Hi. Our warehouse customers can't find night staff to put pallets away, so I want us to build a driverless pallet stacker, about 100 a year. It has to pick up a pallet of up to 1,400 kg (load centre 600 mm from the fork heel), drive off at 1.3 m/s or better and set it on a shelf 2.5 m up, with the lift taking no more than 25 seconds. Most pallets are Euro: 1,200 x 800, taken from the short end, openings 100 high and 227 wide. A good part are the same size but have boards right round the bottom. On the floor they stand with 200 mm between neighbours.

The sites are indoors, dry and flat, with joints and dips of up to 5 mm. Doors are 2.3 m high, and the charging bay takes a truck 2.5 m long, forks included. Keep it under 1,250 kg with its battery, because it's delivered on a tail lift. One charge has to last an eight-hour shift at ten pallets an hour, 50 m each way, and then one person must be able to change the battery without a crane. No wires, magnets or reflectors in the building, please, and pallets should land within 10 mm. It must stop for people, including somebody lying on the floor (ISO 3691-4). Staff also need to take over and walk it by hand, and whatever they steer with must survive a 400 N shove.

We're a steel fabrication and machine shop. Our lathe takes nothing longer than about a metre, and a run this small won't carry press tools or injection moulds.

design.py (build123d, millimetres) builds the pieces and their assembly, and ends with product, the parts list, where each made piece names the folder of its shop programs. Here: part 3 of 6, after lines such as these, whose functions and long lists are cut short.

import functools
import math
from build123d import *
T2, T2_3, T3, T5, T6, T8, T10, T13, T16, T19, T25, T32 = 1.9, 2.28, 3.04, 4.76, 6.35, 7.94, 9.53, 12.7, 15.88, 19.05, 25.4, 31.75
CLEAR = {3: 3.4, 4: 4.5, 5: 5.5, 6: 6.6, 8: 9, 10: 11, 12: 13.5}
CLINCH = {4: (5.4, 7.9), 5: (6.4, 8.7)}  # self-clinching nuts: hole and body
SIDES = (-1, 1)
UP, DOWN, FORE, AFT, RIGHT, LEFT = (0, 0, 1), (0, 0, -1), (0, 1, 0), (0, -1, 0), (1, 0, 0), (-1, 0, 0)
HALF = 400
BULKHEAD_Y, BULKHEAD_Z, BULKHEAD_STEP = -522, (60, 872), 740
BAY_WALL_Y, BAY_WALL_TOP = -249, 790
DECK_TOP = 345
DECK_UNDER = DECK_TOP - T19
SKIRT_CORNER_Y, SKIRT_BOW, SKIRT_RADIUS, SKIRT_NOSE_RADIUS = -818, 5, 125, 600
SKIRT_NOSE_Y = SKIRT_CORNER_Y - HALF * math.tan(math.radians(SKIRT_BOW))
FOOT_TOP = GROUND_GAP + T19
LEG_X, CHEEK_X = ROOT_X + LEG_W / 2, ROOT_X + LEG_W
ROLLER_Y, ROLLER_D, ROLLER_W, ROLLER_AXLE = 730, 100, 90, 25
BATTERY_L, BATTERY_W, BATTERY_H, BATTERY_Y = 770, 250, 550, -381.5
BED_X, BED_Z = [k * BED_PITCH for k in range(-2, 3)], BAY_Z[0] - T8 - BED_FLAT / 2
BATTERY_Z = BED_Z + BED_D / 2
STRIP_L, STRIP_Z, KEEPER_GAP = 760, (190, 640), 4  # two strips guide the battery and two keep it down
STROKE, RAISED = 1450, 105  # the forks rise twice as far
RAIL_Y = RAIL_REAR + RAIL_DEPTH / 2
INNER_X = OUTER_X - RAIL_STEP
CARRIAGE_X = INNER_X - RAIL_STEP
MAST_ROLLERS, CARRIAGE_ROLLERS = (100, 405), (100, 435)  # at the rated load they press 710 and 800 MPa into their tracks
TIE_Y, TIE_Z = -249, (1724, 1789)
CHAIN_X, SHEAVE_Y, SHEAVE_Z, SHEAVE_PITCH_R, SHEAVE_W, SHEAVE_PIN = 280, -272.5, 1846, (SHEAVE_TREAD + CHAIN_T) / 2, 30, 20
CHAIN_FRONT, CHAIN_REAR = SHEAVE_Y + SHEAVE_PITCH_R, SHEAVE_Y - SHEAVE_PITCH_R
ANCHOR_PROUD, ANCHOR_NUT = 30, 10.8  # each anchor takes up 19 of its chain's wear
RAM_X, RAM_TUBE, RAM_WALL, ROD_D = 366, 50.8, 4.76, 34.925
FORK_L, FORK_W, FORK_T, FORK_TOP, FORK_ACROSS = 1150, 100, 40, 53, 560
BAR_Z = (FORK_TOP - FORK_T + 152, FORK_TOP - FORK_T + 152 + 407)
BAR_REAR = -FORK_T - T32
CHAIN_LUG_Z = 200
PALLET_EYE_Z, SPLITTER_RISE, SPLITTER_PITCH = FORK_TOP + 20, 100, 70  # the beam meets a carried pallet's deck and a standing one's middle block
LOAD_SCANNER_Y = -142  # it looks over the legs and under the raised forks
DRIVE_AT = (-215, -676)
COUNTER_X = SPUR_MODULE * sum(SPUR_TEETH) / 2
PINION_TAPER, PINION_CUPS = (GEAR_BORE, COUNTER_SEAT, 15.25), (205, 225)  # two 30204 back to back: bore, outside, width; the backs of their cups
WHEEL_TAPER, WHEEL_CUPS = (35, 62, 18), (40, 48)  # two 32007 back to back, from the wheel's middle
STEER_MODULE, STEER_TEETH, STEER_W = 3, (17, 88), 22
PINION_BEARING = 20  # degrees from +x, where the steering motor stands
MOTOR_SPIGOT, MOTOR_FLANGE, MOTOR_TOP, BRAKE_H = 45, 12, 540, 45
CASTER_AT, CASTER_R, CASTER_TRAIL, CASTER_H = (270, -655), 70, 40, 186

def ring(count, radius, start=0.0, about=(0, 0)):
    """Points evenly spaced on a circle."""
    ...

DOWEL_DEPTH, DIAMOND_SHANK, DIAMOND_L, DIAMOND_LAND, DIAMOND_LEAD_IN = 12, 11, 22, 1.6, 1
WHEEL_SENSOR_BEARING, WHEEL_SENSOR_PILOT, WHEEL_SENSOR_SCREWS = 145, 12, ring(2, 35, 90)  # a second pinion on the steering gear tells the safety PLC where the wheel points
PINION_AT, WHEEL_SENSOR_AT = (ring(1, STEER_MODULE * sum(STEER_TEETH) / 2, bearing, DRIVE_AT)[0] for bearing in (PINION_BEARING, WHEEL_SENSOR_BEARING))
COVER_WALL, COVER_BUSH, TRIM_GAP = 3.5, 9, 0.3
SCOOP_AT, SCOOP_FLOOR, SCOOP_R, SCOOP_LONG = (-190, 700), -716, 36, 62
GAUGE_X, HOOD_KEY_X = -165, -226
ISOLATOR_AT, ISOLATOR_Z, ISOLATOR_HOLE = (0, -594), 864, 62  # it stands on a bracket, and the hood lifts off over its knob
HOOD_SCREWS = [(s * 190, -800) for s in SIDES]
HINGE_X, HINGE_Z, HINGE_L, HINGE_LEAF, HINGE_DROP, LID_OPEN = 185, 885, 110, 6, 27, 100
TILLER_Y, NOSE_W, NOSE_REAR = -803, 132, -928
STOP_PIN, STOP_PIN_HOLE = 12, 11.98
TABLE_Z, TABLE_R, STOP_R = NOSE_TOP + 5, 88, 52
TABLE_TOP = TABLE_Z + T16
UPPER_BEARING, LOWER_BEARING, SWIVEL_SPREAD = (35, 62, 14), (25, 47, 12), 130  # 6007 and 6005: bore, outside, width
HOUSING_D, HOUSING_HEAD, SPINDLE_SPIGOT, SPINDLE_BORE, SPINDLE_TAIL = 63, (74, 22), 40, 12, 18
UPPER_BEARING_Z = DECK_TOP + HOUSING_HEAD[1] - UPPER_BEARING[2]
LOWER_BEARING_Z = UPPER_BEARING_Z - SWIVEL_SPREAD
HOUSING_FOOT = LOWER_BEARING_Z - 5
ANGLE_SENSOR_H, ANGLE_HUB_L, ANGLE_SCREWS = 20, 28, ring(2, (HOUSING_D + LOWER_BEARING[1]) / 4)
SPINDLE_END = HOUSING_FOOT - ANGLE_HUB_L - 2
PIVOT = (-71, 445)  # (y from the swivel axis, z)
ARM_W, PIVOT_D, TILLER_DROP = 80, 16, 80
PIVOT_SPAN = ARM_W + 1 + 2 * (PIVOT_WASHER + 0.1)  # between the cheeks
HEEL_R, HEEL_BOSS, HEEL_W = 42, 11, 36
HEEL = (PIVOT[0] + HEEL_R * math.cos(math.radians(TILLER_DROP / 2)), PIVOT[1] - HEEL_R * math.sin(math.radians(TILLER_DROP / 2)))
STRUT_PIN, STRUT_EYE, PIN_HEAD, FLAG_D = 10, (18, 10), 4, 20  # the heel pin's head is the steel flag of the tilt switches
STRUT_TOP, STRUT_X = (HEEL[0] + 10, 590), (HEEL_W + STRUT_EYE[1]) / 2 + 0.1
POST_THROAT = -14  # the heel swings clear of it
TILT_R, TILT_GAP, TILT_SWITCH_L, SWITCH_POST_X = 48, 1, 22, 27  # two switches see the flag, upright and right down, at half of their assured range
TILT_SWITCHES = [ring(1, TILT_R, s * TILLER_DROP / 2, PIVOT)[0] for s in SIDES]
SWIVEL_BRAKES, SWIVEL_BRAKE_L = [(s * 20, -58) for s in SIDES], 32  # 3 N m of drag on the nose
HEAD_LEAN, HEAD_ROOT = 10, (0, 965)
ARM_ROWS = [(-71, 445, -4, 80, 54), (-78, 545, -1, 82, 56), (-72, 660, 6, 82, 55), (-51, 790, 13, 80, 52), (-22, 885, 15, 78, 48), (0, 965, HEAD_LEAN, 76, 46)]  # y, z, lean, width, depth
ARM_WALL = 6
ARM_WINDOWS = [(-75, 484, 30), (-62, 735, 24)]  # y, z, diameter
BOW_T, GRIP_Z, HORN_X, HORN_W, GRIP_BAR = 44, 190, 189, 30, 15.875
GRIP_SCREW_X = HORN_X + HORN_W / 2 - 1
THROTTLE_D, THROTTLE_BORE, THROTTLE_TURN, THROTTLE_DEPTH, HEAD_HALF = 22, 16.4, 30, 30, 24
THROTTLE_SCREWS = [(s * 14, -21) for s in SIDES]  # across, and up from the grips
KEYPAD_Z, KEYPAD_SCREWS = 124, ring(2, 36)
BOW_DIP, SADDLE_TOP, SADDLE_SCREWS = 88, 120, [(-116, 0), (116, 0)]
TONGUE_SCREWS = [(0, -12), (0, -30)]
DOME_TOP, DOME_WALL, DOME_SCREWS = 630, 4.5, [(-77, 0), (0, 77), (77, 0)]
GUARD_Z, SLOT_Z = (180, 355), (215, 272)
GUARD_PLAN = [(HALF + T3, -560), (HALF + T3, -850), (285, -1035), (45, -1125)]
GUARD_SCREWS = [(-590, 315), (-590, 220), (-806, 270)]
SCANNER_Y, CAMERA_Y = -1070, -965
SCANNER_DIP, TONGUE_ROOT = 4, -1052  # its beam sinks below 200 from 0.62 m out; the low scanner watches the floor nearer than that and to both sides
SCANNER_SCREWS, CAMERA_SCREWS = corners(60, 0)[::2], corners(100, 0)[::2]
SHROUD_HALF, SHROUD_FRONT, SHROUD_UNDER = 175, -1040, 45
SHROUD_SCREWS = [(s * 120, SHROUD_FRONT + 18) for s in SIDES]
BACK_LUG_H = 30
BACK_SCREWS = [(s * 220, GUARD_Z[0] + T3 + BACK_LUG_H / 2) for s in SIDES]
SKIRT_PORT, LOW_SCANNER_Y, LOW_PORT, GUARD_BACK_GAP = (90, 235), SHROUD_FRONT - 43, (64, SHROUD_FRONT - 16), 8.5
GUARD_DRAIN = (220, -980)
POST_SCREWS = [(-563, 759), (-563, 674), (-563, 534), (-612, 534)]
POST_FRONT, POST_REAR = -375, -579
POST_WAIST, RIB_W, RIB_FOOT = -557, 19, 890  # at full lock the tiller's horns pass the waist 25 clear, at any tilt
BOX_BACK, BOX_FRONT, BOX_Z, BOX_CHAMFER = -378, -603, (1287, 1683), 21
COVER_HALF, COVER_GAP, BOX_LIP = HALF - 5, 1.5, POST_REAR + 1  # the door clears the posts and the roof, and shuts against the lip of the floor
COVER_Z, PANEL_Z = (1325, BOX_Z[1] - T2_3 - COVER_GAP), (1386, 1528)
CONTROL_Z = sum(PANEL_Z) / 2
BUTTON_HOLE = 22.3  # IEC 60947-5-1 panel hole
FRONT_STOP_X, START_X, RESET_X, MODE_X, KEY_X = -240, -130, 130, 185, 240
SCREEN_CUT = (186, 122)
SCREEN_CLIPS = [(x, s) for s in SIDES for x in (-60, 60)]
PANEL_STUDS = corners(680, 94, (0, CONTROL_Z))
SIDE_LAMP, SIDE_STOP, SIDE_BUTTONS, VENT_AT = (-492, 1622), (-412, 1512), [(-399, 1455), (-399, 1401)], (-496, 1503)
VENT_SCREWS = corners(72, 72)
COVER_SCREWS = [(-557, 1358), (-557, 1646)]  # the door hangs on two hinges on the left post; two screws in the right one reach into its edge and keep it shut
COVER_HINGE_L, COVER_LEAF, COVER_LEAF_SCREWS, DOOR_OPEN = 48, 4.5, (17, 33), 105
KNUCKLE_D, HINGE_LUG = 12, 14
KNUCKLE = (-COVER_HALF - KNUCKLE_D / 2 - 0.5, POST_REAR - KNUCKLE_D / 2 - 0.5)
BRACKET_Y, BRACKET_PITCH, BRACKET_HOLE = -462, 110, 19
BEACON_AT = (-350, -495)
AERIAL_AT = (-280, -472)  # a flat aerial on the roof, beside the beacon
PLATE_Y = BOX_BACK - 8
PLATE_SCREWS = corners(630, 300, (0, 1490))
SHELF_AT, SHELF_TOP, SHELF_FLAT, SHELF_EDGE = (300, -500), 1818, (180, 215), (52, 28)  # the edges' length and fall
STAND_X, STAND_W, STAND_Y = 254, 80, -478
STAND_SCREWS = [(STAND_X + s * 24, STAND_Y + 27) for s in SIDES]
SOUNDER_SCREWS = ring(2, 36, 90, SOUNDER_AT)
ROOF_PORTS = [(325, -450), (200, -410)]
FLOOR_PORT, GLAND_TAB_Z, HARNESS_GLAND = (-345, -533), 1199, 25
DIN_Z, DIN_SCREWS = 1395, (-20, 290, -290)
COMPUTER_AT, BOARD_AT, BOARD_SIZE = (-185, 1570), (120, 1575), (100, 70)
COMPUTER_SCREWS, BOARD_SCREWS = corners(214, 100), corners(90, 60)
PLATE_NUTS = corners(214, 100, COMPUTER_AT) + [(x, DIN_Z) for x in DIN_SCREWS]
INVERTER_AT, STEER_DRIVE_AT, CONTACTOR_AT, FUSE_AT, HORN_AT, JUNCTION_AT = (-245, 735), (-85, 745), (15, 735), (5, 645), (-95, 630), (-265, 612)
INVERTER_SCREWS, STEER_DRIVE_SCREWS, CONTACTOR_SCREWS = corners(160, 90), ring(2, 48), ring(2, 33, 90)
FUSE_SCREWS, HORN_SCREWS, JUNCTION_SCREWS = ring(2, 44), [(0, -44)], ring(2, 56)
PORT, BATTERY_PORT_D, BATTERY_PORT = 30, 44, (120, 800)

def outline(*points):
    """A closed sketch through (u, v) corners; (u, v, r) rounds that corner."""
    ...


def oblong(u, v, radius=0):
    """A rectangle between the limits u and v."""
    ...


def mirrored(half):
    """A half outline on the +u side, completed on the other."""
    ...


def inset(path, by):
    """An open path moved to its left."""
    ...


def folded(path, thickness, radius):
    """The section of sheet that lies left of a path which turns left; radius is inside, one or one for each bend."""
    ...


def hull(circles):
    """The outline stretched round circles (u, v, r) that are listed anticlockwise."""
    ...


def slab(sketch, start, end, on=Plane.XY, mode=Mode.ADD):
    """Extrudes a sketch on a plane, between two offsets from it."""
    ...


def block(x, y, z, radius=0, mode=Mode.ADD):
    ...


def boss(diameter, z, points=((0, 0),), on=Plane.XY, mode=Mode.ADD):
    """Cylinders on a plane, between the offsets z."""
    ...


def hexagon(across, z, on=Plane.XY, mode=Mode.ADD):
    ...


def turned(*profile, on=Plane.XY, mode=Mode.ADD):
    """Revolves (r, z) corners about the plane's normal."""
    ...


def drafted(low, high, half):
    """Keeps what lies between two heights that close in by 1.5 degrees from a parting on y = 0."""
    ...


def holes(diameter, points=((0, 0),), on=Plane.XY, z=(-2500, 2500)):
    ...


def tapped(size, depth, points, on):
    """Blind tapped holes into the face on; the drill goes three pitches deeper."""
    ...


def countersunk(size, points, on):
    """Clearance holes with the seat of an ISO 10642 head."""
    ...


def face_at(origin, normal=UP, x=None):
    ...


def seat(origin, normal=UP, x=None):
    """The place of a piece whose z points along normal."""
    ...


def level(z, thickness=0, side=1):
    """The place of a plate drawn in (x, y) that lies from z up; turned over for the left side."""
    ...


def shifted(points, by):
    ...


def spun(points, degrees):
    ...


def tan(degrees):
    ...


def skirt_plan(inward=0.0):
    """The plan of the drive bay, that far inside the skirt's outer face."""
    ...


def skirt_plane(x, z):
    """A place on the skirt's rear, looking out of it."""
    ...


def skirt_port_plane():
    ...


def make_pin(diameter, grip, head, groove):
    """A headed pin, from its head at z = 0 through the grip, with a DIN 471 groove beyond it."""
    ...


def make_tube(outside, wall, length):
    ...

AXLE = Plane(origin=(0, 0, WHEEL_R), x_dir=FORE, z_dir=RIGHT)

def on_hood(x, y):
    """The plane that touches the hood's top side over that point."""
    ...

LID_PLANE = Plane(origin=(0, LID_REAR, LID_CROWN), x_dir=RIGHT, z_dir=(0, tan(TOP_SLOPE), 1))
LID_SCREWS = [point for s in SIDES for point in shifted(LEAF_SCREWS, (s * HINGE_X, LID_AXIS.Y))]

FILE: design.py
def make_spindle():  # its spigot is welded into the turntable from above; the tiller's leads pass its bore
    with BuildPart() as part:
        bore, tail, lower, upper, spigot = (d / 2 for d in (SPINDLE_BORE, SPINDLE_TAIL - 0.02, LOWER_BEARING[0] - 0.02, UPPER_BEARING[0] + 0.01, SPINDLE_SPIGOT - 0.2))
        clip, step, shoulder = LOWER_BEARING_Z - 0.1, LOWER_BEARING_Z + LOWER_BEARING[2] + 1, UPPER_BEARING_Z + UPPER_BEARING[2]
        turned((bore, SPINDLE_END), (tail - 0.5, SPINDLE_END), (tail, SPINDLE_END + 0.5), (tail, HOUSING_FOOT + 0.5), (lower - 0.8, HOUSING_FOOT + 0.5), (lower, HOUSING_FOOT + 1.3),
               (lower, clip - 1.3), (11.95, clip - 1.3), (11.95, clip), (lower, clip), (lower, step), (upper - 1, step + 15), (upper - 1, UPPER_BEARING_Z - 6), (upper, UPPER_BEARING_Z - 3),
               (upper, shoulder), (spigot + 1.5, shoulder), (spigot + 1.5, TABLE_Z), (spigot, TABLE_Z), (spigot, TABLE_TOP - 6), (spigot - 5, TABLE_TOP - 1), (bore, TABLE_TOP - 1))
    return part.part


def make_angle_sensor():  # z = 0 on the foot of the swivel housing
    with BuildPart() as part:
        slab(hull([(*p, 4) for p in ANGLE_SCREWS]), 0, 3)
        boss(46, (0, ANGLE_SENSOR_H))
        holes(SPINDLE_TAIL + 8.1)
        holes(CLEAR[3], ANGLE_SCREWS)
    return part.part


def make_turntable():  # the slot ends the swivel at 90 degrees each way
    with BuildPart() as part:
        boss(2 * TABLE_R, (0, T16))
        holes(SPINDLE_SPIGOT)
        holes(CLEAR[4], DOME_SCREWS)
        holes(12, SWIVEL_BRAKES)
        with BuildSketch():
            SlotArc(Edge.make_three_point_arc((STOP_R, 0), (0, STOP_R), (-STOP_R, 0)), STOP_PIN + 0.6)
        extrude(amount=T16, mode=Mode.SUBTRACT)
    return part.part


def make_pivot_cheek():
    with BuildPart() as part:
        y, z = PIVOT
        slab(outline((y + 2, TABLE_TOP), (y + 50, TABLE_TOP), (y + 21, TABLE_TOP + 14, 20), (y + 21, z + 19, 16), (y - 17, z + 19, 16), (y - 17, z - 20, 20)), 0, T6)
        holes(PIVOT_D, [PIVOT])
    return part.part

def make_stop_post():  # the arm's heel meets the floor of its jaw when upright and the roof when down
    with BuildPart() as part:
        reach, rear = PIVOT[1] - HEEL[1] + HEEL_BOSS - 0.1, HEEL[0] - 2.5
        low, high = PIVOT[1] - reach, PIVOT[1] + reach
        slab(outline((rear, TABLE_TOP), (34, TABLE_TOP), (26, high + 38, 30), (rear, high + 28, 8), (rear, high), (POST_THROAT, high, 8), (POST_THROAT, low, 8), (rear, low)), 0, T13)
    return part.part


def make_strut_post():
    with BuildPart() as part:
        y, z = STRUT_TOP
        slab(outline((POST_THROAT, TABLE_TOP), (30, TABLE_TOP), (8, z - 10, 30), (y + 12, z + 12, 8), (y - 11, z + 12, 10), (y - 11, z - 12, 10), (POST_THROAT, z - 12, 5)), 0, T13)
        holes(STRUT_PIN, [STRUT_TOP])
    return part.part


def make_switch_post():
    with BuildPart() as part:
        y, top = TILT_SWITCHES[1][0], TILT_SWITCHES[1][1] + 11
        slab(outline((y - 7.5, TABLE_TOP), (y + 20, TABLE_TOP), (y + 11, top, 7), (y - 7.5, top, 7)), 0, T6)
        holes(8, TILT_SWITCHES)
    return part.part


def make_tilt_switch():  # M8 x 1; z = 0 is its face
    with BuildPart() as part:
        boss(8, (-TILT_SWITCH_L, 0))
    return part.part


def make_swivel_brake():  # z = 0 is the face of its sprung pad
    with BuildPart() as part:
        turned((0, 0), (3.5, 0), (3.5, 3), (6, 3), (6, SWIVEL_BRAKE_L), (0, SWIVEL_BRAKE_L))
        hexagon(6, (SWIVEL_BRAKE_L - 5, SWIVEL_BRAKE_L), mode=Mode.SUBTRACT)
    return part.part


def arm_plane(y, z, lean):
    return Plane(origin=(0, y, z), x_dir=RIGHT, z_dir=(0, tan(lean), 1))


def arm_section(width, depth, radius):
    """Widest on the parting, x = 0, and drafted from there."""
    edge = depth / 2 - width / 2 * tan(2.5)
    return outline((0, -depth / 2, 120), (width / 2, -edge, radius), (width / 2, edge, radius), (0, depth / 2, 120), (-width / 2, edge, radius), (-width / 2, -edge, radius))


def arm_loft(inward=0.0):
    return Solid.make_loft([arm_plane(y, z, lean) * arm_section(w - 2 * inward, d - 2 * inward, 17 - inward).wire() for y, z, lean, w, d in ARM_ROWS])


HEAD = arm_plane(*HEAD_ROOT, HEAD_LEAN)


def arm_body():
    """The arm's outside, with the pivot boss and the heel that the gas strut presses on."""
    with BuildPart() as part:
        add(arm_loft())
        turned((0, -ARM_W / 2 - 0.5), (27, -ARM_W / 2 - 0.5, 3), (29, 0), (27, ARM_W / 2 + 0.5, 3), (0, ARM_W / 2 + 0.5), on=face_at((0, *PIVOT), RIGHT))
        for s in SIDES:
            with BuildSketch(Plane.YZ):
                add(hull([(*PIVOT, 20), (*HEEL, HEEL_BOSS)]))
            with BuildSketch(Plane.YZ.offset(s * HEEL_W / 2)):
                add(hull([(*PIVOT, 19.6), (*HEEL, HEEL_BOSS - 0.4)]))
            loft()
    return part.part


def arm_room():
    """The arm's hollow and its windows, as the core leaves them."""
    with BuildPart() as part:
        add(arm_loft(ARM_WALL))
        split(bisect_by=Plane.XY.offset(ARM_WINDOWS[0][1] - 8))
        slab(arm_section(ARM_ROWS[-1][3] - 2 * ARM_WALL, ARM_ROWS[-1][4] - 2 * ARM_WALL, 17 - ARM_WALL), 0, 30, HEAD)
        for (y, z, diameter), back in zip(ARM_WINDOWS, (60, 0)):
            boss(diameter, (-y - 60, -y + back), [(0, z)], Plane.XZ)
    return part.part


@functools.cache
def arm_screw_seats():
    """Where the screws of the head's tongue bear on the arm's front."""
    hits = [arm_loft().find_intersection_points(Axis(HEAD.from_local_coords((x, 0, z)), HEAD.y_dir)) for x, z in TONGUE_SCREWS]
    return [Plane(origin=p, x_dir=RIGHT, z_dir=n) for p, n in (max(found, key=lambda hit: hit[0].Y) for found in hits)]


def make_tiller_arm():
    with BuildPart() as part:
        add(arm_body())
        add(arm_room(), mode=Mode.SUBTRACT)
        holes(PIVOT_D + 2, [PIVOT], Plane.YZ)
        holes(STRUT_PIN, [HEEL], Plane.YZ)
        for plane in arm_screw_seats():
            holes(CLEAR[5], on=plane, z=(-12, 2))
    return part.part


def make_pivot_pin():
    return make_pin(PIVOT_D, PIVOT_SPAN + 2 * T6, 20, 15.2)


def make_strut_tube():  # z = 0 at its eye
    with BuildPart() as part:
        boss(STRUT_EYE[0], (-STRUT_EYE[1] / 2, STRUT_EYE[1] / 2), on=Plane.YZ)
        boss(9, (0, 13))
        turned((0, 12.5), (11, 12.5, 2), (11, 90, 2), (5.03, 90), (5.03, 15), (0, 15))
        holes(STRUT_PIN + 0.05, on=Plane.YZ)
    return part.part


def make_strut_rod():  # z = 0 at its eye
    with BuildPart() as part:
        boss(STRUT_EYE[0], (-STRUT_EYE[1] / 2, STRUT_EYE[1] / 2), on=Plane.YZ)
        boss(9.98, (0, 100))
        holes(STRUT_PIN + 0.05, on=Plane.YZ)
    return part.part


def make_eye_pin(seat_length, head):
    """A headed pin that is pressed through its seat from z = 0, and carries an eye of the gas strut behind a DIN 471 ring."""
    with BuildPart() as part:
        tight, r, end = STRUT_PIN / 2 + 0.02, STRUT_PIN / 2 - 0.02, seat_length + STRUT_EYE[1] + 0.2
        turned((0, -PIN_HEAD), (head / 2 - 0.5, -PIN_HEAD), (head / 2, 0.5 - PIN_HEAD), (head / 2, 0), (tight, 0), (tight, seat_length - 1), (r, seat_length), (r, end),
               (4.8, end), (4.8, end + 1.3), (r, end + 1.3), (r, end + 3), (r - 0.8, end + 3.8), (0, end + 3.8))
    return part.part


def make_heel_pin():  # the strut's 1600 N at most bend it by 85 MPa, and press it into the heel with 22
    return make_eye_pin(HEEL_W, FLAG_D)


def make_strut_pin():
    return make_eye_pin(T13, STRUT_EYE[0])


def dome(inward):
    with BuildPart() as part:
        turned((0, TABLE_TOP), (TABLE_R - inward, TABLE_TOP), (TABLE_R - 3 - inward, 510, 300 - inward), (66 - inward, DOME_TOP - inward, 58 - inward), (0, DOME_TOP - inward))
    return part.part


def dome_room():
    """The foot cover's hollow and the slot that the arm swings in, as the core leaves them."""
    with BuildPart() as part:
        add(dome(DOME_WALL))
        for p in DOME_SCREWS:
            turned((0, 0), (10, 0), (9, 17, 4), (0, 17), on=Plane(Pos(*p, TABLE_TOP)), mode=Mode.SUBTRACT)
        slab(outline(*mirrored([(ARM_W / 2 + 14, TABLE_TOP - 1), (ARM_W / 2 + 14, PIVOT[1] + 20), (ARM_W / 2 + 3, PIVOT[1] + 40), (ARM_W / 2 + 3, STRUT_TOP[1] + 14)])), 10, 100, Plane.XZ)
        block((-ARM_W / 2 - 3, ARM_W / 2 + 3), (-120, -42), (STRUT_TOP[1], DOME_TOP), 14)
    return part.part


def make_foot_cover():
    with BuildPart() as part:
        add(dome(0))
        add(dome_room(), mode=Mode.SUBTRACT)
        tapped(4, 11, [(x, -y) for x, y in DOME_SCREWS], face_at((0, 0, TABLE_TOP), DOWN))
    return part.part


def bow_body():
    """The crescent with its neck and tongue; z = 0 on the arm's end, and it parts on y = 0."""
    with BuildPart() as part:
        neck, horn = ARM_ROWS[-1][3] / 2, HORN_X + HORN_W
        crescent = [(neck, -30), (neck, 34, 42), (horn + 4, 92, 88), (horn - 3, GRIP_Z + 20, 13), (HORN_X, GRIP_Z + 20, 13), (HORN_X, BOW_DIP + 22, 50), (0, BOW_DIP - 3, 500)]
        extrude(Plane.XZ * outline(*mirrored(crescent)), BOW_T / 2, both=True, taper=1.5)
        fillet([e for f in part.faces().filter_by(Axis.Y) for e in f.edges() if e.center().Z > -29], 11)
        drafted(0, 300, 30)
        slab(oblong((ARM_WALL + 2 - neck, neck - ARM_WALL - 2), (-15, 15), 14.9), -40, 1)
        drafted(-40, 300, 30)
        add(arm_loft(ARM_WALL + 0.3).moved(HEAD.location.inverse()).fuse(Solid.make_box(600, 100, 300, Plane((-300, -50, -0.01)))), mode=Mode.INTERSECT)
    return part.part


def make_tiller_bow():
    with BuildPart() as part:
        add(bow_body())
        holes(14, [(-14, 0)])
        tapped(5, 33, SADDLE_SCREWS, Plane.XY.offset(SADDLE_TOP))
        for plane in arm_screw_seats():
            tapped(5, 22, [(0, 0)], Plane(HEAD.location.inverse() * plane.location))
        holes(16, [(0, GRIP_Z)], Plane.YZ)
        holes(6, [(s * GRIP_SCREW_X, GRIP_Z) for s in SIDES], Plane.XZ, (-BOW_T, 0))
    return part.part


def make_head_housing():  # a saddle on the crescent, with the column that carries the controls
    with BuildPart() as part:
        saddle = [(0, BOW_DIP - 3, 500), (HORN_X, BOW_DIP + 22, 50), (HORN_X, GRIP_Z - 20, 3.6), (HORN_X - 9, GRIP_Z - 20, 3.6), (HORN_X - 9, SADDLE_TOP, 41), (92, SADDLE_TOP, 12), (80, BOW_DIP + 56, 12), (44, BOW_DIP + 62, 12), (34, GRIP_Z + 22, 10)]
        slab(outline(*mirrored(saddle)), -HEAD_HALF, HEAD_HALF, Plane.XZ)
        fillet([e for f in part.faces().filter_by(Axis.Y) for e in f.edges()], 3)
        block((-36.6, 36.6), (-40, 40), (GRIP_Z + 12, GRIP_Z + 40), mode=Mode.SUBTRACT)
        for s in SIDES:
            holes(70, [(0, GRIP_Z)], Plane.YZ, (s * 34, s * 90))
        block((-27, 27), (-19, 19), (BOW_DIP - 10, GRIP_Z + 12), 6, Mode.SUBTRACT)
        slot = THROTTLE_D / 2 + 0.6
        slab(oblong((-slot, slot), (GRIP_Z - slot, GRIP_Z + 40), slot), -40, 40, Plane.YZ, Mode.SUBTRACT)
        holes(CLEAR[5], SADDLE_SCREWS)
        holes(CLEAR[4], shifted(THROTTLE_SCREWS, (0, GRIP_Z)), Plane.XZ, (-HEAD_HALF, 0))
        holes(13, [(0, KEYPAD_Z)], Plane.XZ, (-HEAD_HALF, 0))
        holes(2.3, shifted(KEYPAD_SCREWS, (0, KEYPAD_Z)), Plane.XZ, (-HEAD_HALF, 10 - HEAD_HALF))
    return part.part


def sector(radius, half):
    """A wedge about the way down, so many degrees to each side."""
    return outline((0, 0), *[ring(1, radius, 270 + k * half)[0] for k in (-1, 0, 1)])


def make_belly_switch():  # its body sits in the column, and holds the throttle's bearings, spring, stops and sensors
    with BuildPart() as part:
        slab(outline((-44, 12), (30, 12), (30, 52, 18), (-44, 52, 22)), -33, 33, Plane.YZ)
        fillet(part.faces().filter_by(Axis.X).edges().filter_by(lambda e: e.center().Z > 13), 6)
        block((-26.7, 26.7), (-18.7, 19), (-THROTTLE_DEPTH, 12), 6.5)
        holes(THROTTLE_D + 0.1, on=Plane.YZ)
        slab(sector(17, 15 + THROTTLE_TURN), -6.1, 6.1, Plane.YZ, Mode.SUBTRACT)
        holes(4, THROTTLE_SCREWS, Plane.XZ, (-19, -9))
    return part.part


def make_throttle_shaft():  # it turns clear of the grip bar, and carries both wings
    with BuildPart() as part:
        boss(THROTTLE_D, (-46, 46))
        slab(sector(15, 15), -6, 6)
        holes(THROTTLE_BORE)
    return part.part


def make_keypad():  # lift, horn and lower; it faces the driver when the tiller is down
    with BuildPart() as part:
        block((-42, 42), (-16, 16), (0, 3), 6)
        boss(12, (-9, 0))
        for x in (-20, 0, 20):
            block((x - 8, x + 8), (-11, 11), (3, 7), 4)
        holes(3.2, KEYPAD_SCREWS)
    return part.part


def make_thumb_wing():  # z = 0 against the column
    with BuildPart() as part:
        turned((7.95, 0), (32, 0, 3), (30, 20, 10), (18, 36, 4), (7.95, 36))
        slab(hull([(-38, 0, 6), (38, 0, 6)]), 8, 30)
        holes(THROTTLE_BORE)
        holes(THROTTLE_D + 0.04, z=(0, 12))
        holes(5, [(0, 6)], Plane.XZ, (0, 40))
    return part.part


def make_grip_bar():
    with BuildPart() as part:
        boss(GRIP_BAR, (4 - HORN_X - HORN_W, HORN_X + HORN_W - 4))
    return part.part


def make_grip():
    with BuildPart() as part:
        turned((7.7, 0), (13, 0, 2), (16, 60, 400), (13, HORN_X - 71, 2), (7.7, HORN_X - 71))
    return part.part


# ---------------------------------------------------------------- scanner guard

def guard_path():
    return [(-x, y) for x, y in GUARD_PLAN] + GUARD_PLAN[::-1]


def guard_slot():
    """The plan of the scanner's slot; its ends are square to the wall."""
    a, b = Vector(GUARD_PLAN[1]), Vector(GUARD_PLAN[2])
    start, square = a + (b - a) * 0.42, Vector(0, 0, 1).cross((b - a).normalized()) * 30
    return outline(*mirrored([(start.X + square.X, -1200), tuple(start + square)[:2], tuple(start - square)[:2]]))


def make_guard_band():  # welded in under the slot, which the brake can't bend across
    with BuildPart() as part:
        slab(folded(guard_path(), T3, 4), GUARD_Z[0], SLOT_Z[0])
        slab(guard_slot(), *GUARD_Z, mode=Mode.INTERSECT)
    return part.part


def make_guard():
    with BuildPart() as part:
        slab(folded(guard_path(), T3, 4), *GUARD_Z)
        slab(guard_slot(), GUARD_Z[0], SLOT_Z[1], mode=Mode.SUBTRACT)
        slab(oblong((-20, 20), (SLOT_Z[0] + 10, SLOT_Z[1] + 42), 3), 1100, 1150, Plane.XZ, Mode.SUBTRACT)  # shows the scanner's display
        holes(CLEAR[8], GUARD_SCREWS, Plane.YZ)
    return part.part


def guard_plate(gap):
    """What lies between the guard's wall and the skirt."""
    with BuildSketch() as sketch:
        path = inset(guard_path(), T3)
        add(outline((path[0][0], -765), *[(*p, 4) for p in path[1:-1]], (path[-1][0], -765)))
        add(skirt_plan(-gap), mode=Mode.SUBTRACT)
    return sketch.sketch


def make_guard_top():
    with BuildPart() as part:
        slab(guard_plate(7), 0, T3)
        block((-NOSE_W / 2 - 2, NOSE_W / 2 + 2), (NOSE_REAR - 2, -700), (0, T3), NOSE_W / 2 + 2, Mode.SUBTRACT)
        block((-36, 36), (SCANNER_Y - 42, SCANNER_Y - 12), (0, T3), 4, Mode.SUBTRACT)
    return part.part


SCANNER_SEAT = Pos(0, TONGUE_ROOT, T3) * Rot(SCANNER_DIP, 0, 0) * Pos(0, SCANNER_Y - TONGUE_ROOT, 0)


def make_guard_floor():  # the scanner stands on a tongue that is bent down
    with BuildPart() as part:
        slab(guard_plate(2), 0, T3)
        block((-45, 45), (SCANNER_Y - 44, TONGUE_ROOT + 5), (0, T3), mode=Mode.SUBTRACT)
        slab(folded([(TONGUE_ROOT + 8, T3), (TONGUE_ROOT, T3), (TONGUE_ROOT - 50, T3 - 50 * tan(SCANNER_DIP))], T3, 4), -41, 41, Plane.YZ)
        holes(CLEAR[5], SCANNER_SCREWS, Plane(SCANNER_SEAT), (-8, 8))
        holes(CLINCH[5][0], shifted(CAMERA_SCREWS, (0, CAMERA_Y)) + SHROUD_SCREWS)
        holes(22, [(0, CAMERA_Y), LOW_PORT, GUARD_DRAIN])
    return part.part


def make_guard_back():  # keeps the scanner's beam off the skirt
    with BuildPart() as part:
        nose, half = SKIRT_NOSE_Y - GUARD_BACK_GAP / math.cos(math.radians(SKIRT_BOW)), HALF - 20
        slab(folded([(-half, nose + half * tan(SKIRT_BOW)), (0, nose), (half, nose + half * tan(SKIRT_BOW))], T3, 4), GUARD_Z[0] + T3, DECK_TOP - 3)
        holes(PORT, on=skirt_port_plane(), z=(-20, 20))
        for point in BACK_SCREWS:
            holes(CLEAR[6], on=skirt_plane(*point), z=(-20, 20))
    return part.part


def make_back_lug():
    with BuildPart() as part:
        half = BACK_LUG_H / 2
        slab(outline((-20, -half), (20, -half), (20, half, 8), (-20, half, 8)), 0, T6)
        holes(6)
    return part.part


def make_guard_lug():
    with BuildPart() as part:
        y = GUARD_SCREWS[2][0]
        slab(outline((HALF, y + 28), (HALF, y - 16), (320, y - 16), (320, y + 28)), 0, T16)
        slab(skirt_plan(), 0, T16, mode=Mode.SUBTRACT)
        tapped(8, 16, [(0, 0)], face_at((HALF, y, T16 / 2), RIGHT))
    return part.part


def make_camera_hood():  # z = 0 under the guard
    with BuildPart() as part:
        low = SHROUD_UNDER - GUARD_Z[0]
        slab(folded([(-SHROUD_HALF, 110), (-SHROUD_HALF, 0), (SHROUD_HALF, 0), (SHROUD_HALF, 110)], T2, 2), low, -6)
        slab(outline((115, low - 3), (115, 0), (50, 0), (50, low + 60)), -200, 200, Plane.YZ, Mode.SUBTRACT)
        slab(folded([(32, 0), (0, 0), (0, -10)], T2, 2), 10 - SHROUD_HALF, SHROUD_HALF - 10, Plane.YZ)
        block((-43, 43), (-5, 5), (low - 1, low + 8), mode=Mode.SUBTRACT)
        slab(folded([(LOW_SCANNER_Y - SHROUD_FRONT - 40, low), (T2, low), (T2, low + 10)], T2, 2), -41, 41, Plane.YZ)  # bent out as a shelf for the low scanner
        holes(CLEAR[5], shifted(SCANNER_SCREWS, (0, LOW_SCANNER_Y - SHROUD_FRONT)), z=(low - 5, low + 5))
        holes(CLEAR[5], shifted(SHROUD_SCREWS, (0, -SHROUD_FRONT)), z=(-5, 5))
    return part.part


def make_scanner():
    with BuildPart() as part:
        block((-40, 40), (-40, 40), (0, 44), 8)
        turned((0, 44), (30, 44), (36, 80), (36, 95, 4), (0, 95))
        holes(5, SCANNER_SCREWS, z=(0, 10))
    return part.part


def make_floor_camera():  # hangs from z = 0
    with BuildPart() as part:
        block((-58, 58), (-22, 22), (0, 4), 4)
        block((-22, 22), (-22, 22), (4, 50), 3)
        turned((0, 50), (16, 50), (16, 72), (42, 72), (42, 90), (20, 90), (14, 82), (0, 82))  # lens and ring lamp
        holes(CLEAR[5], CAMERA_SCREWS)
    return part.part


# ---------------------------------------------------------------- posts and control box

def make_post(side):
    """Drawn in (y, z); local z = 0 is the face toward the middle on the right-hand post."""
    with BuildPart() as part:
        slab(outline((POST_FRONT, BOX_Z[1], 4), (POST_REAR, BOX_Z[1]), (POST_REAR, BOX_Z[0] - 15, 80), (POST_WAIST, GLAND_TAB_Z + 20, 80), (POST_WAIST, 860, 80), (-643, 725, 120), (-643, 492, 10),
                     (-542, 492, 25), (-542, 676, 40), (-520, 718, 10), (-449, 720, 10), (-440, 1085, 150), (POST_FRONT, 1215, 150)), 0, T6)
        block((-534, -498), (1206, 1276), (0, T6), 4, Mode.SUBTRACT)
        holes(CLEAR[8], POST_SCREWS)
        holes(BUTTON_HOLE, [SIDE_LAMP, SIDE_STOP] + SIDE_BUTTONS * (side < 0))
        holes(68, [VENT_AT])
        holes(4, shifted(VENT_SCREWS, VENT_AT))
        holes(6, bracket_screws())
        if side > 0:
            holes(5, COVER_SCREWS)
        else:
            countersunk(4, door_hinge_screws(-1), Plane.XY.offset(T6))
            mirror(about=Plane.XY.offset(T6 / 2), mode=Mode.REPLACE)
    return part.part


def make_left_post():
    return make_post(-1)


def make_right_post():
    return make_post(1)


def make_post_rib():  # stiffens the post's waist
    with BuildPart() as part:
        slab(outline((HALF, RIB_FOOT), (HALF, GLAND_TAB_Z), (HALF - RIB_W, GLAND_TAB_Z, 5), (HALF - RIB_W, RIB_FOOT, 10)), 0, T6)
    return part.part


def door_hinge_screws(leaf):
    """The screws (y, z) of the hinges' lower leaves, on the post, for -1; of their upper leaves, on the door, for 1."""
    return [(KNUCKLE[1] + y, z + leaf * COVER_HINGE_L / 4) for _, z in COVER_SCREWS for y in COVER_LEAF_SCREWS]


def bracket_screws():
    return [(BRACKET_Y + s * BRACKET_PITCH / 2, z) for z in (BOX_Z[0] + T2_3 + BRACKET_HOLE, BOX_Z[1] - T2_3 - BRACKET_HOLE) for s in SIDES]


def make_box_shell():
    with BuildPart() as part:
        low, top = BOX_Z
        slab(folded([(BOX_LIP, COVER_Z[0] + 5), (BOX_LIP, low), (BOX_BACK, low), (BOX_BACK, top), (BOX_FRONT, top)], T2_3, 2.5), -HALF, HALF, Plane.YZ)
        for s in SIDES:
            slab(outline((s * HALF, BOX_FRONT), (s * (HALF - BOX_CHAMFER), BOX_FRONT), (s * HALF, BOX_FRONT + BOX_CHAMFER)), top - 5, top, mode=Mode.SUBTRACT)
        roof = Plane.XY.offset(top)
        holes(BUTTON_HOLE, [BEACON_AT, AERIAL_AT], roof, (-5, 5))
        holes(22, ROOF_PORTS, roof, (-5, 5))
        holes(CLEAR[5], STAND_SCREWS, roof, (-5, 5))
        holes(22, [FLOOR_PORT], Plane.XY.offset(low), (-5, 5))
        holes(7.1, PLATE_SCREWS, Plane.XZ, (-BOX_BACK - 5, -BOX_BACK + 5))
    return part.part


def make_box_bracket():  # x = 0 on the post, z = 0 on the shell
    with BuildPart() as part:
        slab(folded([(0, 29), (0, 0), (27, 0)], T3, 3), -BRACKET_PITCH / 2 - 12, BRACKET_PITCH / 2 + 12, Plane.XZ)
        holes(CLEAR[6], [(s * BRACKET_PITCH / 2, BRACKET_HOLE) for s in SIDES], Plane.YZ)
    return part.part


def cover_path():
    knee = BOX_FRONT + BOX_CHAMFER - HALF + COVER_HALF
    return [(-COVER_HALF, -541), (-COVER_HALF, knee), (BOX_CHAMFER - HALF, BOX_FRONT), (HALF - BOX_CHAMFER, BOX_FRONT), (COVER_HALF, knee), (COVER_HALF, -541)]


def make_front_cover():
    with BuildPart() as part:
        low, half = COVER_Z[0], HALF - BOX_CHAMFER - 8
        slab(folded(cover_path(), T2, 3), low + 7, COVER_Z[1])
        slab(folded([(BOX_FRONT, low + 10), (BOX_FRONT, low), (BOX_LIP, low)], T2, 3), -half, half, Plane.YZ)
        slab(oblong((-300, 300), (PANEL_Z[0] + 5, PANEL_Z[1] - 5), 5), -BOX_FRONT - 5, -BOX_FRONT + 5, Plane.XZ, Mode.SUBTRACT)
        holes(CLEAR[4], PANEL_STUDS, Plane.XZ)
        holes(6, COVER_SCREWS, Plane.YZ, (0, HALF))
        holes(CLEAR[4], door_hinge_screws(1), Plane.YZ, (-HALF, 0))
    return part.part


def hinge_flag(x, z):
    """Half of a door hinge about its axis: a knuckle and its leaf, which lies in the gap between post and door."""
    boss(KNUCKLE_D, z)
    block(x, (0, COVER_LEAF_SCREWS[1] + 9), z)
    holes(4, [(y, sum(z) / 2) for y in COVER_LEAF_SCREWS], Plane.YZ)


def make_cover_hinge():  # the post's half, with the pin and a lug that the open door's chamfer lies on
    with BuildPart() as part:
        post, half = -HALF - KNUCKLE[0], COVER_HINGE_L / 2
        hinge_flag((post, post + COVER_LEAF), (-half, 0))
        x, y = (cover_path()[1][k] - KNUCKLE[k] for k in (0, 1))
        lug = [(0, 0), (x + 1.5, y - 1.5), (x + HINGE_LUG, y - HINGE_LUG), (x + HINGE_LUG - 3, y - HINGE_LUG - 3), (0, -KNUCKLE_D / 2)]
        slab(outline(*spun(lug, -DOOR_OPEN)), -half, 0)
        boss(5, (0, half + 0.1))
        boss(8, (half + 0.1, half + 1.5))
    return part.part


def make_cover_hinge_leaf():  # the door's half
    with BuildPart() as part:
        door = -COVER_HALF - KNUCKLE[0]
        hinge_flag((door - COVER_LEAF, door), (0, COVER_HINGE_L / 2))
        holes(5.05)
    return part.part


def make_gland_tab():
    with BuildPart() as part:
        root = -HALF - FLOOR_PORT[0]
        slab(outline((root, -24), (24, -24, 20), (24, 24, 20), (root, 24)), 0, T6)
        holes(HARNESS_GLAND)
    return part.part


def make_harness_gland():
    with BuildPart() as part:
        turned((0, -8), (HARNESS_GLAND / 2, -8), (HARNESS_GLAND / 2, 0), (14, 0), (14, 30, 5), (0, 30))
        hexagon(30, (0, 4))
        hexagon(30, (9, 20))
        holes(16)
    return part.part


def make_control_panel():  # comes off with the screen and the buttons
    with BuildPart() as part:
        path = inset(cover_path(), -T2)[1:-1]
        ends = [(s * COVER_HALF, path[1][1] + COVER_HALF - path[2][0]) for s in SIDES]
        slab(folded([ends[0], path[1], path[2], ends[1]], T2, 3 + T2), *PANEL_Z)
        slab(oblong((-SCREEN_CUT[0] / 2, SCREEN_CUT[0] / 2), (CONTROL_Z - SCREEN_CUT[1] / 2, CONTROL_Z + SCREEN_CUT[1] / 2), 1), 590, 620, Plane.XZ, Mode.SUBTRACT)
        holes(BUTTON_HOLE, [(x, CONTROL_Z) for x in (FRONT_STOP_X, START_X, RESET_X, MODE_X, KEY_X)], Plane.XZ)
        holes(4, PANEL_STUDS, Plane.XZ)
    return part.part


def make_mounting_plate():
    with BuildPart() as part:
        block((-328, 328), (1312, 1658), (0, T3), 5)
        holes(CLEAR[5], PLATE_SCREWS)
        holes(CLINCH[4][0], PLATE_NUTS)
        holes(4.2, shifted(BOARD_SCREWS, BOARD_AT))
    return part.part


def make_din_rail():  # EN 60715 top hat 35 x 7.5
    with BuildPart() as part:
        slab(outline(*mirrored([(13.5, 0), (13.5, 6.5), (17.5, 6.5), (17.5, 7.5), (12.5, 7.5), (12.5, 1)])), -300, 300, Plane.YZ)
        holes(CLEAR[4], [(x, 0) for x in DIN_SCREWS])
    return part.part


def make_rail_module(width, height, depth):  # clips on the top-hat rail
    with BuildPart() as part:
        slab(outline(*mirrored([(17.5, 7.5), (17.5, 2), (height / 2, 2), (height / 2, depth * 0.7), (height * 0.3, depth * 0.7), (height * 0.3, depth)])), -width / 2, width / 2, Plane.YZ)
    return part.part


def make_signal_board():  # drives the beacon, marker lamps and sounder
    with BuildPart() as part:
        block((-BOARD_SIZE[0] / 2, BOARD_SIZE[0] / 2), (-BOARD_SIZE[1] / 2, BOARD_SIZE[1] / 2), (0, 1.6))
        holes(3.2, BOARD_SCREWS)
    return part.part


def make_screen():
    with BuildPart() as part:
        block((-100, 100), (-67, 67), (0, 6), 4)
        block((-86, 86), (-54, 54), (4.5, 6), mode=Mode.SUBTRACT)
        block((0.1 - SCREEN_CUT[0] / 2, SCREEN_CUT[0] / 2 - 0.1), (0.1 - SCREEN_CUT[1] / 2, SCREEN_CUT[1] / 2 - 0.1), (-36, 0), 2)
        for x, s in SCREEN_CLIPS:
            block((x - 6, x + 6), sorted((s * (SCREEN_CUT[1] / 2 - 4), s * SCREEN_CUT[1])), (-T2 - 16, -T2 - 12), mode=Mode.SUBTRACT)
    return part.part


def make_screen_clip():  # hooks into the screen's side and bears on the back of the panel
    with BuildPart() as part:
        slab(outline((-0.1, 0), (4, 0), (4, -16), (-4, -16), (-4, -12), (-0.1, -12)), -6, 6, Plane.YZ)
    return part.part


def make_screen_glass():
    with BuildPart() as part:
        block((-84.8, 84.8), (-52.8, 52.8), (4.5, 5.5))
    return part.part


def make_pilot(*head, blade=None):
    """A device for a 22 mm panel hole, with the profile of its head; the panel's face is z = 0."""
    with BuildPart() as part:
        turned((0, -42), (10.5, -42), (10.5, -18), (11, -18), (11, 0), *head)
        if blade:
            block((-blade[0] / 2, blade[0] / 2), (-11, 11), (head[-1][1], blade[1]), 0.9)
    return part.part


def make_vent():
    with BuildPart() as part:
        block((-43, 43), (-43, 43), (0, 4), 4)
        boss(67.6, (-30, 0))
        for y in range(-24, 25, 8):
            slab(outline((y - 3, 4), (y + 3, 4), (y - 3, 8)), -29, 29, Plane.YZ)
        holes(CLEAR[4], VENT_SCREWS)
    return part.part


def make_beacon_lens():
    with BuildPart() as part:
        turned((0, 58), (34, 58), (33, 119, 12), (0, 121))
    return part.part


def make_shelf():  # z = 0 is its top
    with BuildPart() as part:
        (wide, long), (edge, fall) = SHELF_FLAT, SHELF_EDGE
        out, drop = math.cos(math.radians(fall)), math.sin(math.radians(fall))
        for across, along, spin in ((wide, long, 0), (long, wide, 90), (wide, long, 180), (long, wide, 270)):
            frame, half = Rot(0, 0, spin), along / 2 - 3
            slab(folded([(across / 2 + 5 * out, -5 * drop), (across / 2, 0), (0, 0)], T2, 6), -half, half, Plane(frame * Plane.XZ.location))
            slope = Plane(frame * Plane(origin=(across / 2, 0, 0), x_dir=(out, 0, -drop), z_dir=(drop, 0, out)).location)
            slab(outline((5, -half), (edge, -half - (edge - 2) * out, 3), (edge, half + (edge - 2) * out, 3), (5, half)), -T2, 0, slope)
        holes(CLEAR[5], shifted(STAND_SCREWS, (-SHELF_AT[0], -SHELF_AT[1])))
        holes(CLEAR[4], shifted(SOUNDER_SCREWS, (-SHELF_AT[0], -SHELF_AT[1])))
    return part.part


def make_shelf_stand():
    with BuildPart() as part:
        top = SHELF_TOP - T2
        slab(folded([(STAND_Y + 45, top), (STAND_Y, top), (STAND_Y, BOX_Z[1]), (STAND_Y + 45, BOX_Z[1])], T3, 4), STAND_X - STAND_W / 2, STAND_X + STAND_W / 2, Plane.YZ)
        holes(CLINCH[5][0], STAND_SCREWS)
    return part.part


def make_sounder():  # hangs from z = 0
    with BuildPart() as part:
        turned((0, 0), (42, 0), (42, 10), (30, 12), (34, 44, 4), (0, 44))
        holes(4, ring(2, 36, 90), z=(0, 9))
    return part.part


def make_grommet(hole, depth, blind=False):
    with BuildPart() as part:
        r = hole / 2
        turned((r - 2.5, -depth), (r, -depth), (r, 0), (r + 3, 0), (r + 3, 3, 1), (r - 2.5, 3))
        if blind:
            boss(hole - 4, (1, 3))
    return part.part


# ---------------------------------------------------------------- standard parts

def make_cap_screw(d, length):  # ISO 4762
    with BuildPart() as part:
        r, key = {3: (2.75, 2.5), 4: (3.5, 3), 5: (4.25, 4), 6: (5, 5), 8: (6.5, 6), 10: (8, 8), 12: (9, 10)}[d]
        turned((0, -length), (d / 2, -length), (d / 2, 0), (r, 0), (r, d), (0, d))
        hexagon(key, (d / 2, d), mode=Mode.SUBTRACT)
    return part.part

def make_button_screw(d, length):  # ISO 7380
    with BuildPart() as part:
        r, key = {4: (3.8, 2.5), 5: (4.75, 3), 6: (5.25, 4), 8: (7, 5)}[d]
        turned((0, -length), (d / 2, -length), (d / 2, 0), (r, 0), (r, 0.12 * d), (0.75 * r, 0.38 * d), (0.46 * r, 0.55 * d), (0, 0.55 * d))
        hexagon(key, (0.2 * d, d), mode=Mode.SUBTRACT)
    return part.part


def make_set_screw(d, length):  # ISO 4026
    with BuildPart() as part:
        turned((0, -length), (0.35 * d, -length), (d / 2, 0.15 * d - length), (d / 2, 0), (0, 0))
        hexagon(d / 2, (-0.6 * d, 0), mode=Mode.SUBTRACT)
    return part.part


def make_flat_screw(d, length):  # ISO 10642
    with BuildPart() as part:
        turned((0, -length), (d / 2, -length), (d / 2, -0.62 * d), (1.12 * d, 0), (0, 0))
        hexagon({4: 2.5, 8: 5, 12: 8}[d], (-0.4 * d, 0), mode=Mode.SUBTRACT)
    return part.part


def make_bolt(d, length):  # ISO 4017
    with BuildPart() as part:
        across, high = {6: (10, 4), 8: (13, 5.3), 10: (16, 6.4)}[d]
        boss(d, (-length, 0))
        hexagon(across, (0, high))
    return part.part


def make_nut(d, across, high):
    with BuildPart() as part:
        hexagon(across, (0, high))
        holes(d)
    return part.part


def make_clinch_nut(d):
    with BuildPart() as part:
        shank, body = (size / 2 for size in CLINCH[d])
        turned((d / 2, -0.9), (shank, -0.9), (shank, 0), (body, 0), (body, 2), (d / 2, 2))
    return part.part


def make_dowel(d, length):
    with BuildPart() as part:
        boss(d, (0, length))
    return part.part


def make_diamond_pin(shank, head):
    """A locating pin whose head bears on two lands, on x, and is relieved toward y."""
    with BuildPart() as part:
        r, land, lead_in = head / 2, DIAMOND_LAND / 2, DIAMOND_LEAD_IN
        turned((0, DIAMOND_SHANK), (r, DIAMOND_SHANK), (r, DIAMOND_L - lead_in), (r - lead_in, DIAMOND_L), (0, DIAMOND_L))
        waist = land + math.sqrt(r ** 2 - land ** 2) * tan(30)
        slab(outline(*mirrored([(0, -waist), (waist / tan(30), 0), (0, waist)])), DIAMOND_SHANK, DIAMOND_L, mode=Mode.INTERSECT)
        boss(shank, (0, DIAMOND_SHANK))
    return part.part


def make_sleeve(bore, outside, width):
    """A bearing ring, bush, seal or washer."""
    return make_tube(outside, (outside - bore) / 2, width)


def make_taper_ring(bore, outside, width, cup):
    """The cup of a tapered roller bearing, or its cone with the rollers; z = 0 is the back of the cup."""
    with BuildPart() as part:
        race, seat_r = (bore + outside) / 4 + 0.2 * cup, (outside if cup else bore) / 2
        turned((seat_r, 0), (race, 0), (race + width * tan(15), width), (seat_r, width))
    return part.part


def make_circlip(bore, outside, thickness):
    with BuildPart() as part:
        add(make_sleeve(bore, outside, thickness))
        block((0, outside), (-bore / 12, bore / 12), (0, thickness), mode=Mode.SUBTRACT)
    return part.part


def make_tapping_screw():  # ISO 7049 2.9 x 9.5
    with BuildPart() as part:
        turned((0, -9.5), (1.45, -9.5), (1.45, 0), (2.8, 0), (2.8, 2.2, 1.2), (0, 2.2))
    return part.part


def make_o_ring(bore, cord):
    with BuildPart() as part:
        Torus((bore + cord) / 2, cord / 2)
    return part.part


def make_key(width, high, z):  # DIN 6885 A; x = 0 on its seat's floor
    with BuildPart() as part:
        slab(oblong((-width / 2, width / 2), z, width / 2), 0, high, Plane.YZ)
    return part.part


# ---------------------------------------------------------------- places

def in_mesh(bearing):
    """The turn that puts a pinion in mesh with the steering gear, on that bearing from it."""
    return Rot(0, 0, -(-bearing % (360 / STEER_TEETH[1])) * STEER_TEETH[1] / STEER_TEETH[0])


MAST, FORKS = Pos(0, 0, RAISED), Pos(0, 0, 2 * RAISED)
DRIVE, CASTER, TILLER = Pos(*DRIVE_AT) * Rot(0, 0, 180), Pos(*CASTER_AT), Pos(0, TILLER_Y)
ON_AXLE, COUNTER, IN_HEAD = DRIVE * AXLE.location, DRIVE * Pos(COUNTER_X, 0), TILLER * HEAD.location
GEARMOTOR = Pos(*PINION_AT, DECK_TOP) * Rot(0, 0, PINION_BEARING)
PINION = GEARMOTOR * in_mesh(PINION_BEARING)
OUTER_RACE = Pos(*DRIVE_AT) * Rot(0, 0, PINION_BEARING)
WHEEL_SENSOR = Pos(*WHEEL_SENSOR_AT, DECK_UNDER) * Rot(0, 0, WHEEL_SENSOR_BEARING)
ENCODER = DRIVE * Pos(0, 0, MOTOR_TOP + BRAKE_H)
STRUT_WAY = Vector(0, STRUT_TOP[0] - HEEL[0], STRUT_TOP[1] - HEEL[1]).normalized()
FLIP = Rot(0, 180, 0)
PANEL_FACE, POST_FACE, PLATE_FACE = BOX_FRONT - T2, HALF + T6, PLATE_Y - T3
CHAIN_ANCHORS = [Pos(s * CHAIN_X, CHAIN_REAR, TIE_Z[0] + T25 + ANCHOR_PROUD) for s in SIDES] + [FORKS * Pos(s * CHAIN_X, CHAIN_FRONT, CHAIN_LUG_Z + T25 + ANCHOR_PROUD) for s in SIDES]
GUIDE_SEATS = [frame * seat((s * x, RAIL_Y, z), (s, 0, 0)) for frame, x, heights in ((MAST, INNER_X, MAST_ROLLERS), (FORKS, CARRIAGE_X, CARRIAGE_ROLLERS)) for s in SIDES for z in heights]
ROLLERS = [seat((s * LEG_X, ROLLER_Y, ROLLER_D / 2), (-s, 0, 0)) for s in SIDES]
SHEAVES = [MAST * seat((s * CHAIN_X, SHEAVE_Y, SHEAVE_Z), (s, 0, 0)) for s in SIDES]
WINGS = [IN_HEAD * seat((s * 34.5, 0, GRIP_Z), (s, 0, 0), (0, -s, 0)) for s in SIDES]
RAMS = [Pos(s * RAM_X, RAIL_Y) for s in SIDES]
BED = [seat((x, BATTERY_Y, BED_Z), FORE) for x in BED_X]
KEEPER_Z = BATTERY_Z + BATTERY_H + KEEPER_GAP + T13 / 2
STRIPS = [Pos(0, BULKHEAD_Y + T13 / 2, z) for z in STRIP_Z] + [Pos(0, y, KEEPER_Z) * Rot(-90, 0, 0) for y in (BULKHEAD_Y + T32 / 2, BAY_WALL_Y - T5 - T32 / 2)]
HINGES = [Pos(s * HINGE_X, BULKHEAD_Y, HINGE_Z) for s in SIDES]
SCANNERS = [level(GUARD_Z[0]) * SCANNER_SEAT, Pos(0, LOAD_SCANNER_Y, FOOT_TOP) * Rot(0, 0, 180), Pos(0, LOW_SCANNER_Y, SHROUD_UNDER + T2)]  # the last, low one sweeps a level plane 109 above the floor
BRACKETS = [Pos(s * HALF, BRACKET_Y, z) * Rot(flip, 0, 90 + 90 * s) for z, flip in ((BOX_Z[0] + T2_3, 0), (BOX_Z[1] - T2_3, 180)) for s in SIDES]
RAIL_MODULES = {"Safety PLC": (-205, 135, 96, 112), "Converter": (-85, 54, 90, 100), "Network switch": (25, 42, 100, 90), "Radio": (85, 46, 100, 96), "Terminal row": (195, 140, 56, 50)}  # x, width, height, depth


def turn(side):
    return Rot(0, 0, 90 - 90 * side)


def on_aft(y, points):
    """Places on a face that looks aft."""
    return [seat((x, y, z), AFT) for x, z in points]


def on_sides(x, points, sides=SIDES, way=1):
    """Places on the two faces that look outward at x; way = -1 looks inward."""
    return [seat((s * x, y, z), (way * s, 0, 0)) for s in sides for y, z in points]


def over(place, points, z=0.0):
    return [place * Pos(*p[:2], z) for p in points]


def at(places, piece):
    return [place * piece for place in places]


def front_control(x):
    return seat((x, PANEL_FACE, CONTROL_Z), AFT)


STOP_SEATS = [front_control(FRONT_STOP_X), *on_sides(POST_FACE, [SIDE_STOP])]
HOOD_KEY = seat((HOOD_KEY_X, SCOOP_FLOOR, SCOOP_AT[1]), AFT)
BEACON, AERIAL = Pos(*BEACON_AT, BOX_Z[1]), Pos(*AERIAL_AT, BOX_Z[1])
PUSH_HEAD = [(15, 0), (15, 8), (12, 9), (11, 12), (0, 13)]

if __name__ == "__main__":
    lid_top, hood_tops, isolator = LID_PLANE.location, [on_hood(*p).location for p in HOOD_SCREWS], Pos(*ISOLATOR_AT, ISOLATOR_Z)
    panel_nuts = ([front_control(x) * Pos(0, 0, -T2) for x in (FRONT_STOP_X, START_X, RESET_X, MODE_X, KEY_X)] + on_sides(HALF, [SIDE_STOP]) + on_sides(HALF, [SIDE_LAMP])
                  + on_sides(HALF, SIDE_BUTTONS, [-1]) + [BEACON * Pos(0, 0, -T2_3), HOOD_KEY * Pos(0, 0, -COVER_WALL), isolator * Pos(0, 0, -T5), AERIAL * Pos(0, 0, -T2_3)])
    sink_screws = [p for centre, screws in ((INVERTER_AT, INVERTER_SCREWS), (STEER_DRIVE_AT, STEER_DRIVE_SCREWS), (CONTACTOR_AT, CONTACTOR_SCREWS), (FUSE_AT, FUSE_SCREWS),
                                            (HORN_AT, HORN_SCREWS), (JUNCTION_AT, JUNCTION_SCREWS)) for p in shifted(screws, centre)]
    roller_bearings = [p * Pos(0, 0, z) for p in ROLLERS for z in (-ROLLER_W / 2, ROLLER_W / 2 - 15)]
    wheel_bearings, counter_bearings = ([shaft * level(backs[0]) * FLIP, shaft * level(backs[1])] for shaft, backs in ((ON_AXLE, WHEEL_CUPS), (COUNTER, PINION_CUPS)))
    photocell = FORKS * seat((0, BAR_REAR, PALLET_EYE_Z), FORE)
    splitter, keypad = FORKS * seat((0, BAR_REAR - T6, BAR_Z[0] + SPLITTER_RISE), AFT), IN_HEAD * seat((0, HEAD_HALF, KEYPAD_Z), FORE)
    door_hinges, door_screws = [Pos(*KNUCKLE, z) for _, z in COVER_SCREWS], on_sides(POST_FACE, COVER_SCREWS, [1])
    door_block, block_screws = seat((PANEL_STUDS[0][0], BOX_FRONT + T2, CONTROL_Z), FORE), [(0, z - CONTROL_Z) for _, z in PANEL_STUDS[:2]]
    lid_seats = [p * FLIP for p in over(lid_top, LID_SCREWS, -COVER_WALL)]
    fork_bars = [FORKS * seat((0, -FORK_T, BAR_Z[1]), AFT), FORKS * seat((0, -FORK_T, BAR_Z[0]), AFT, LEFT)]
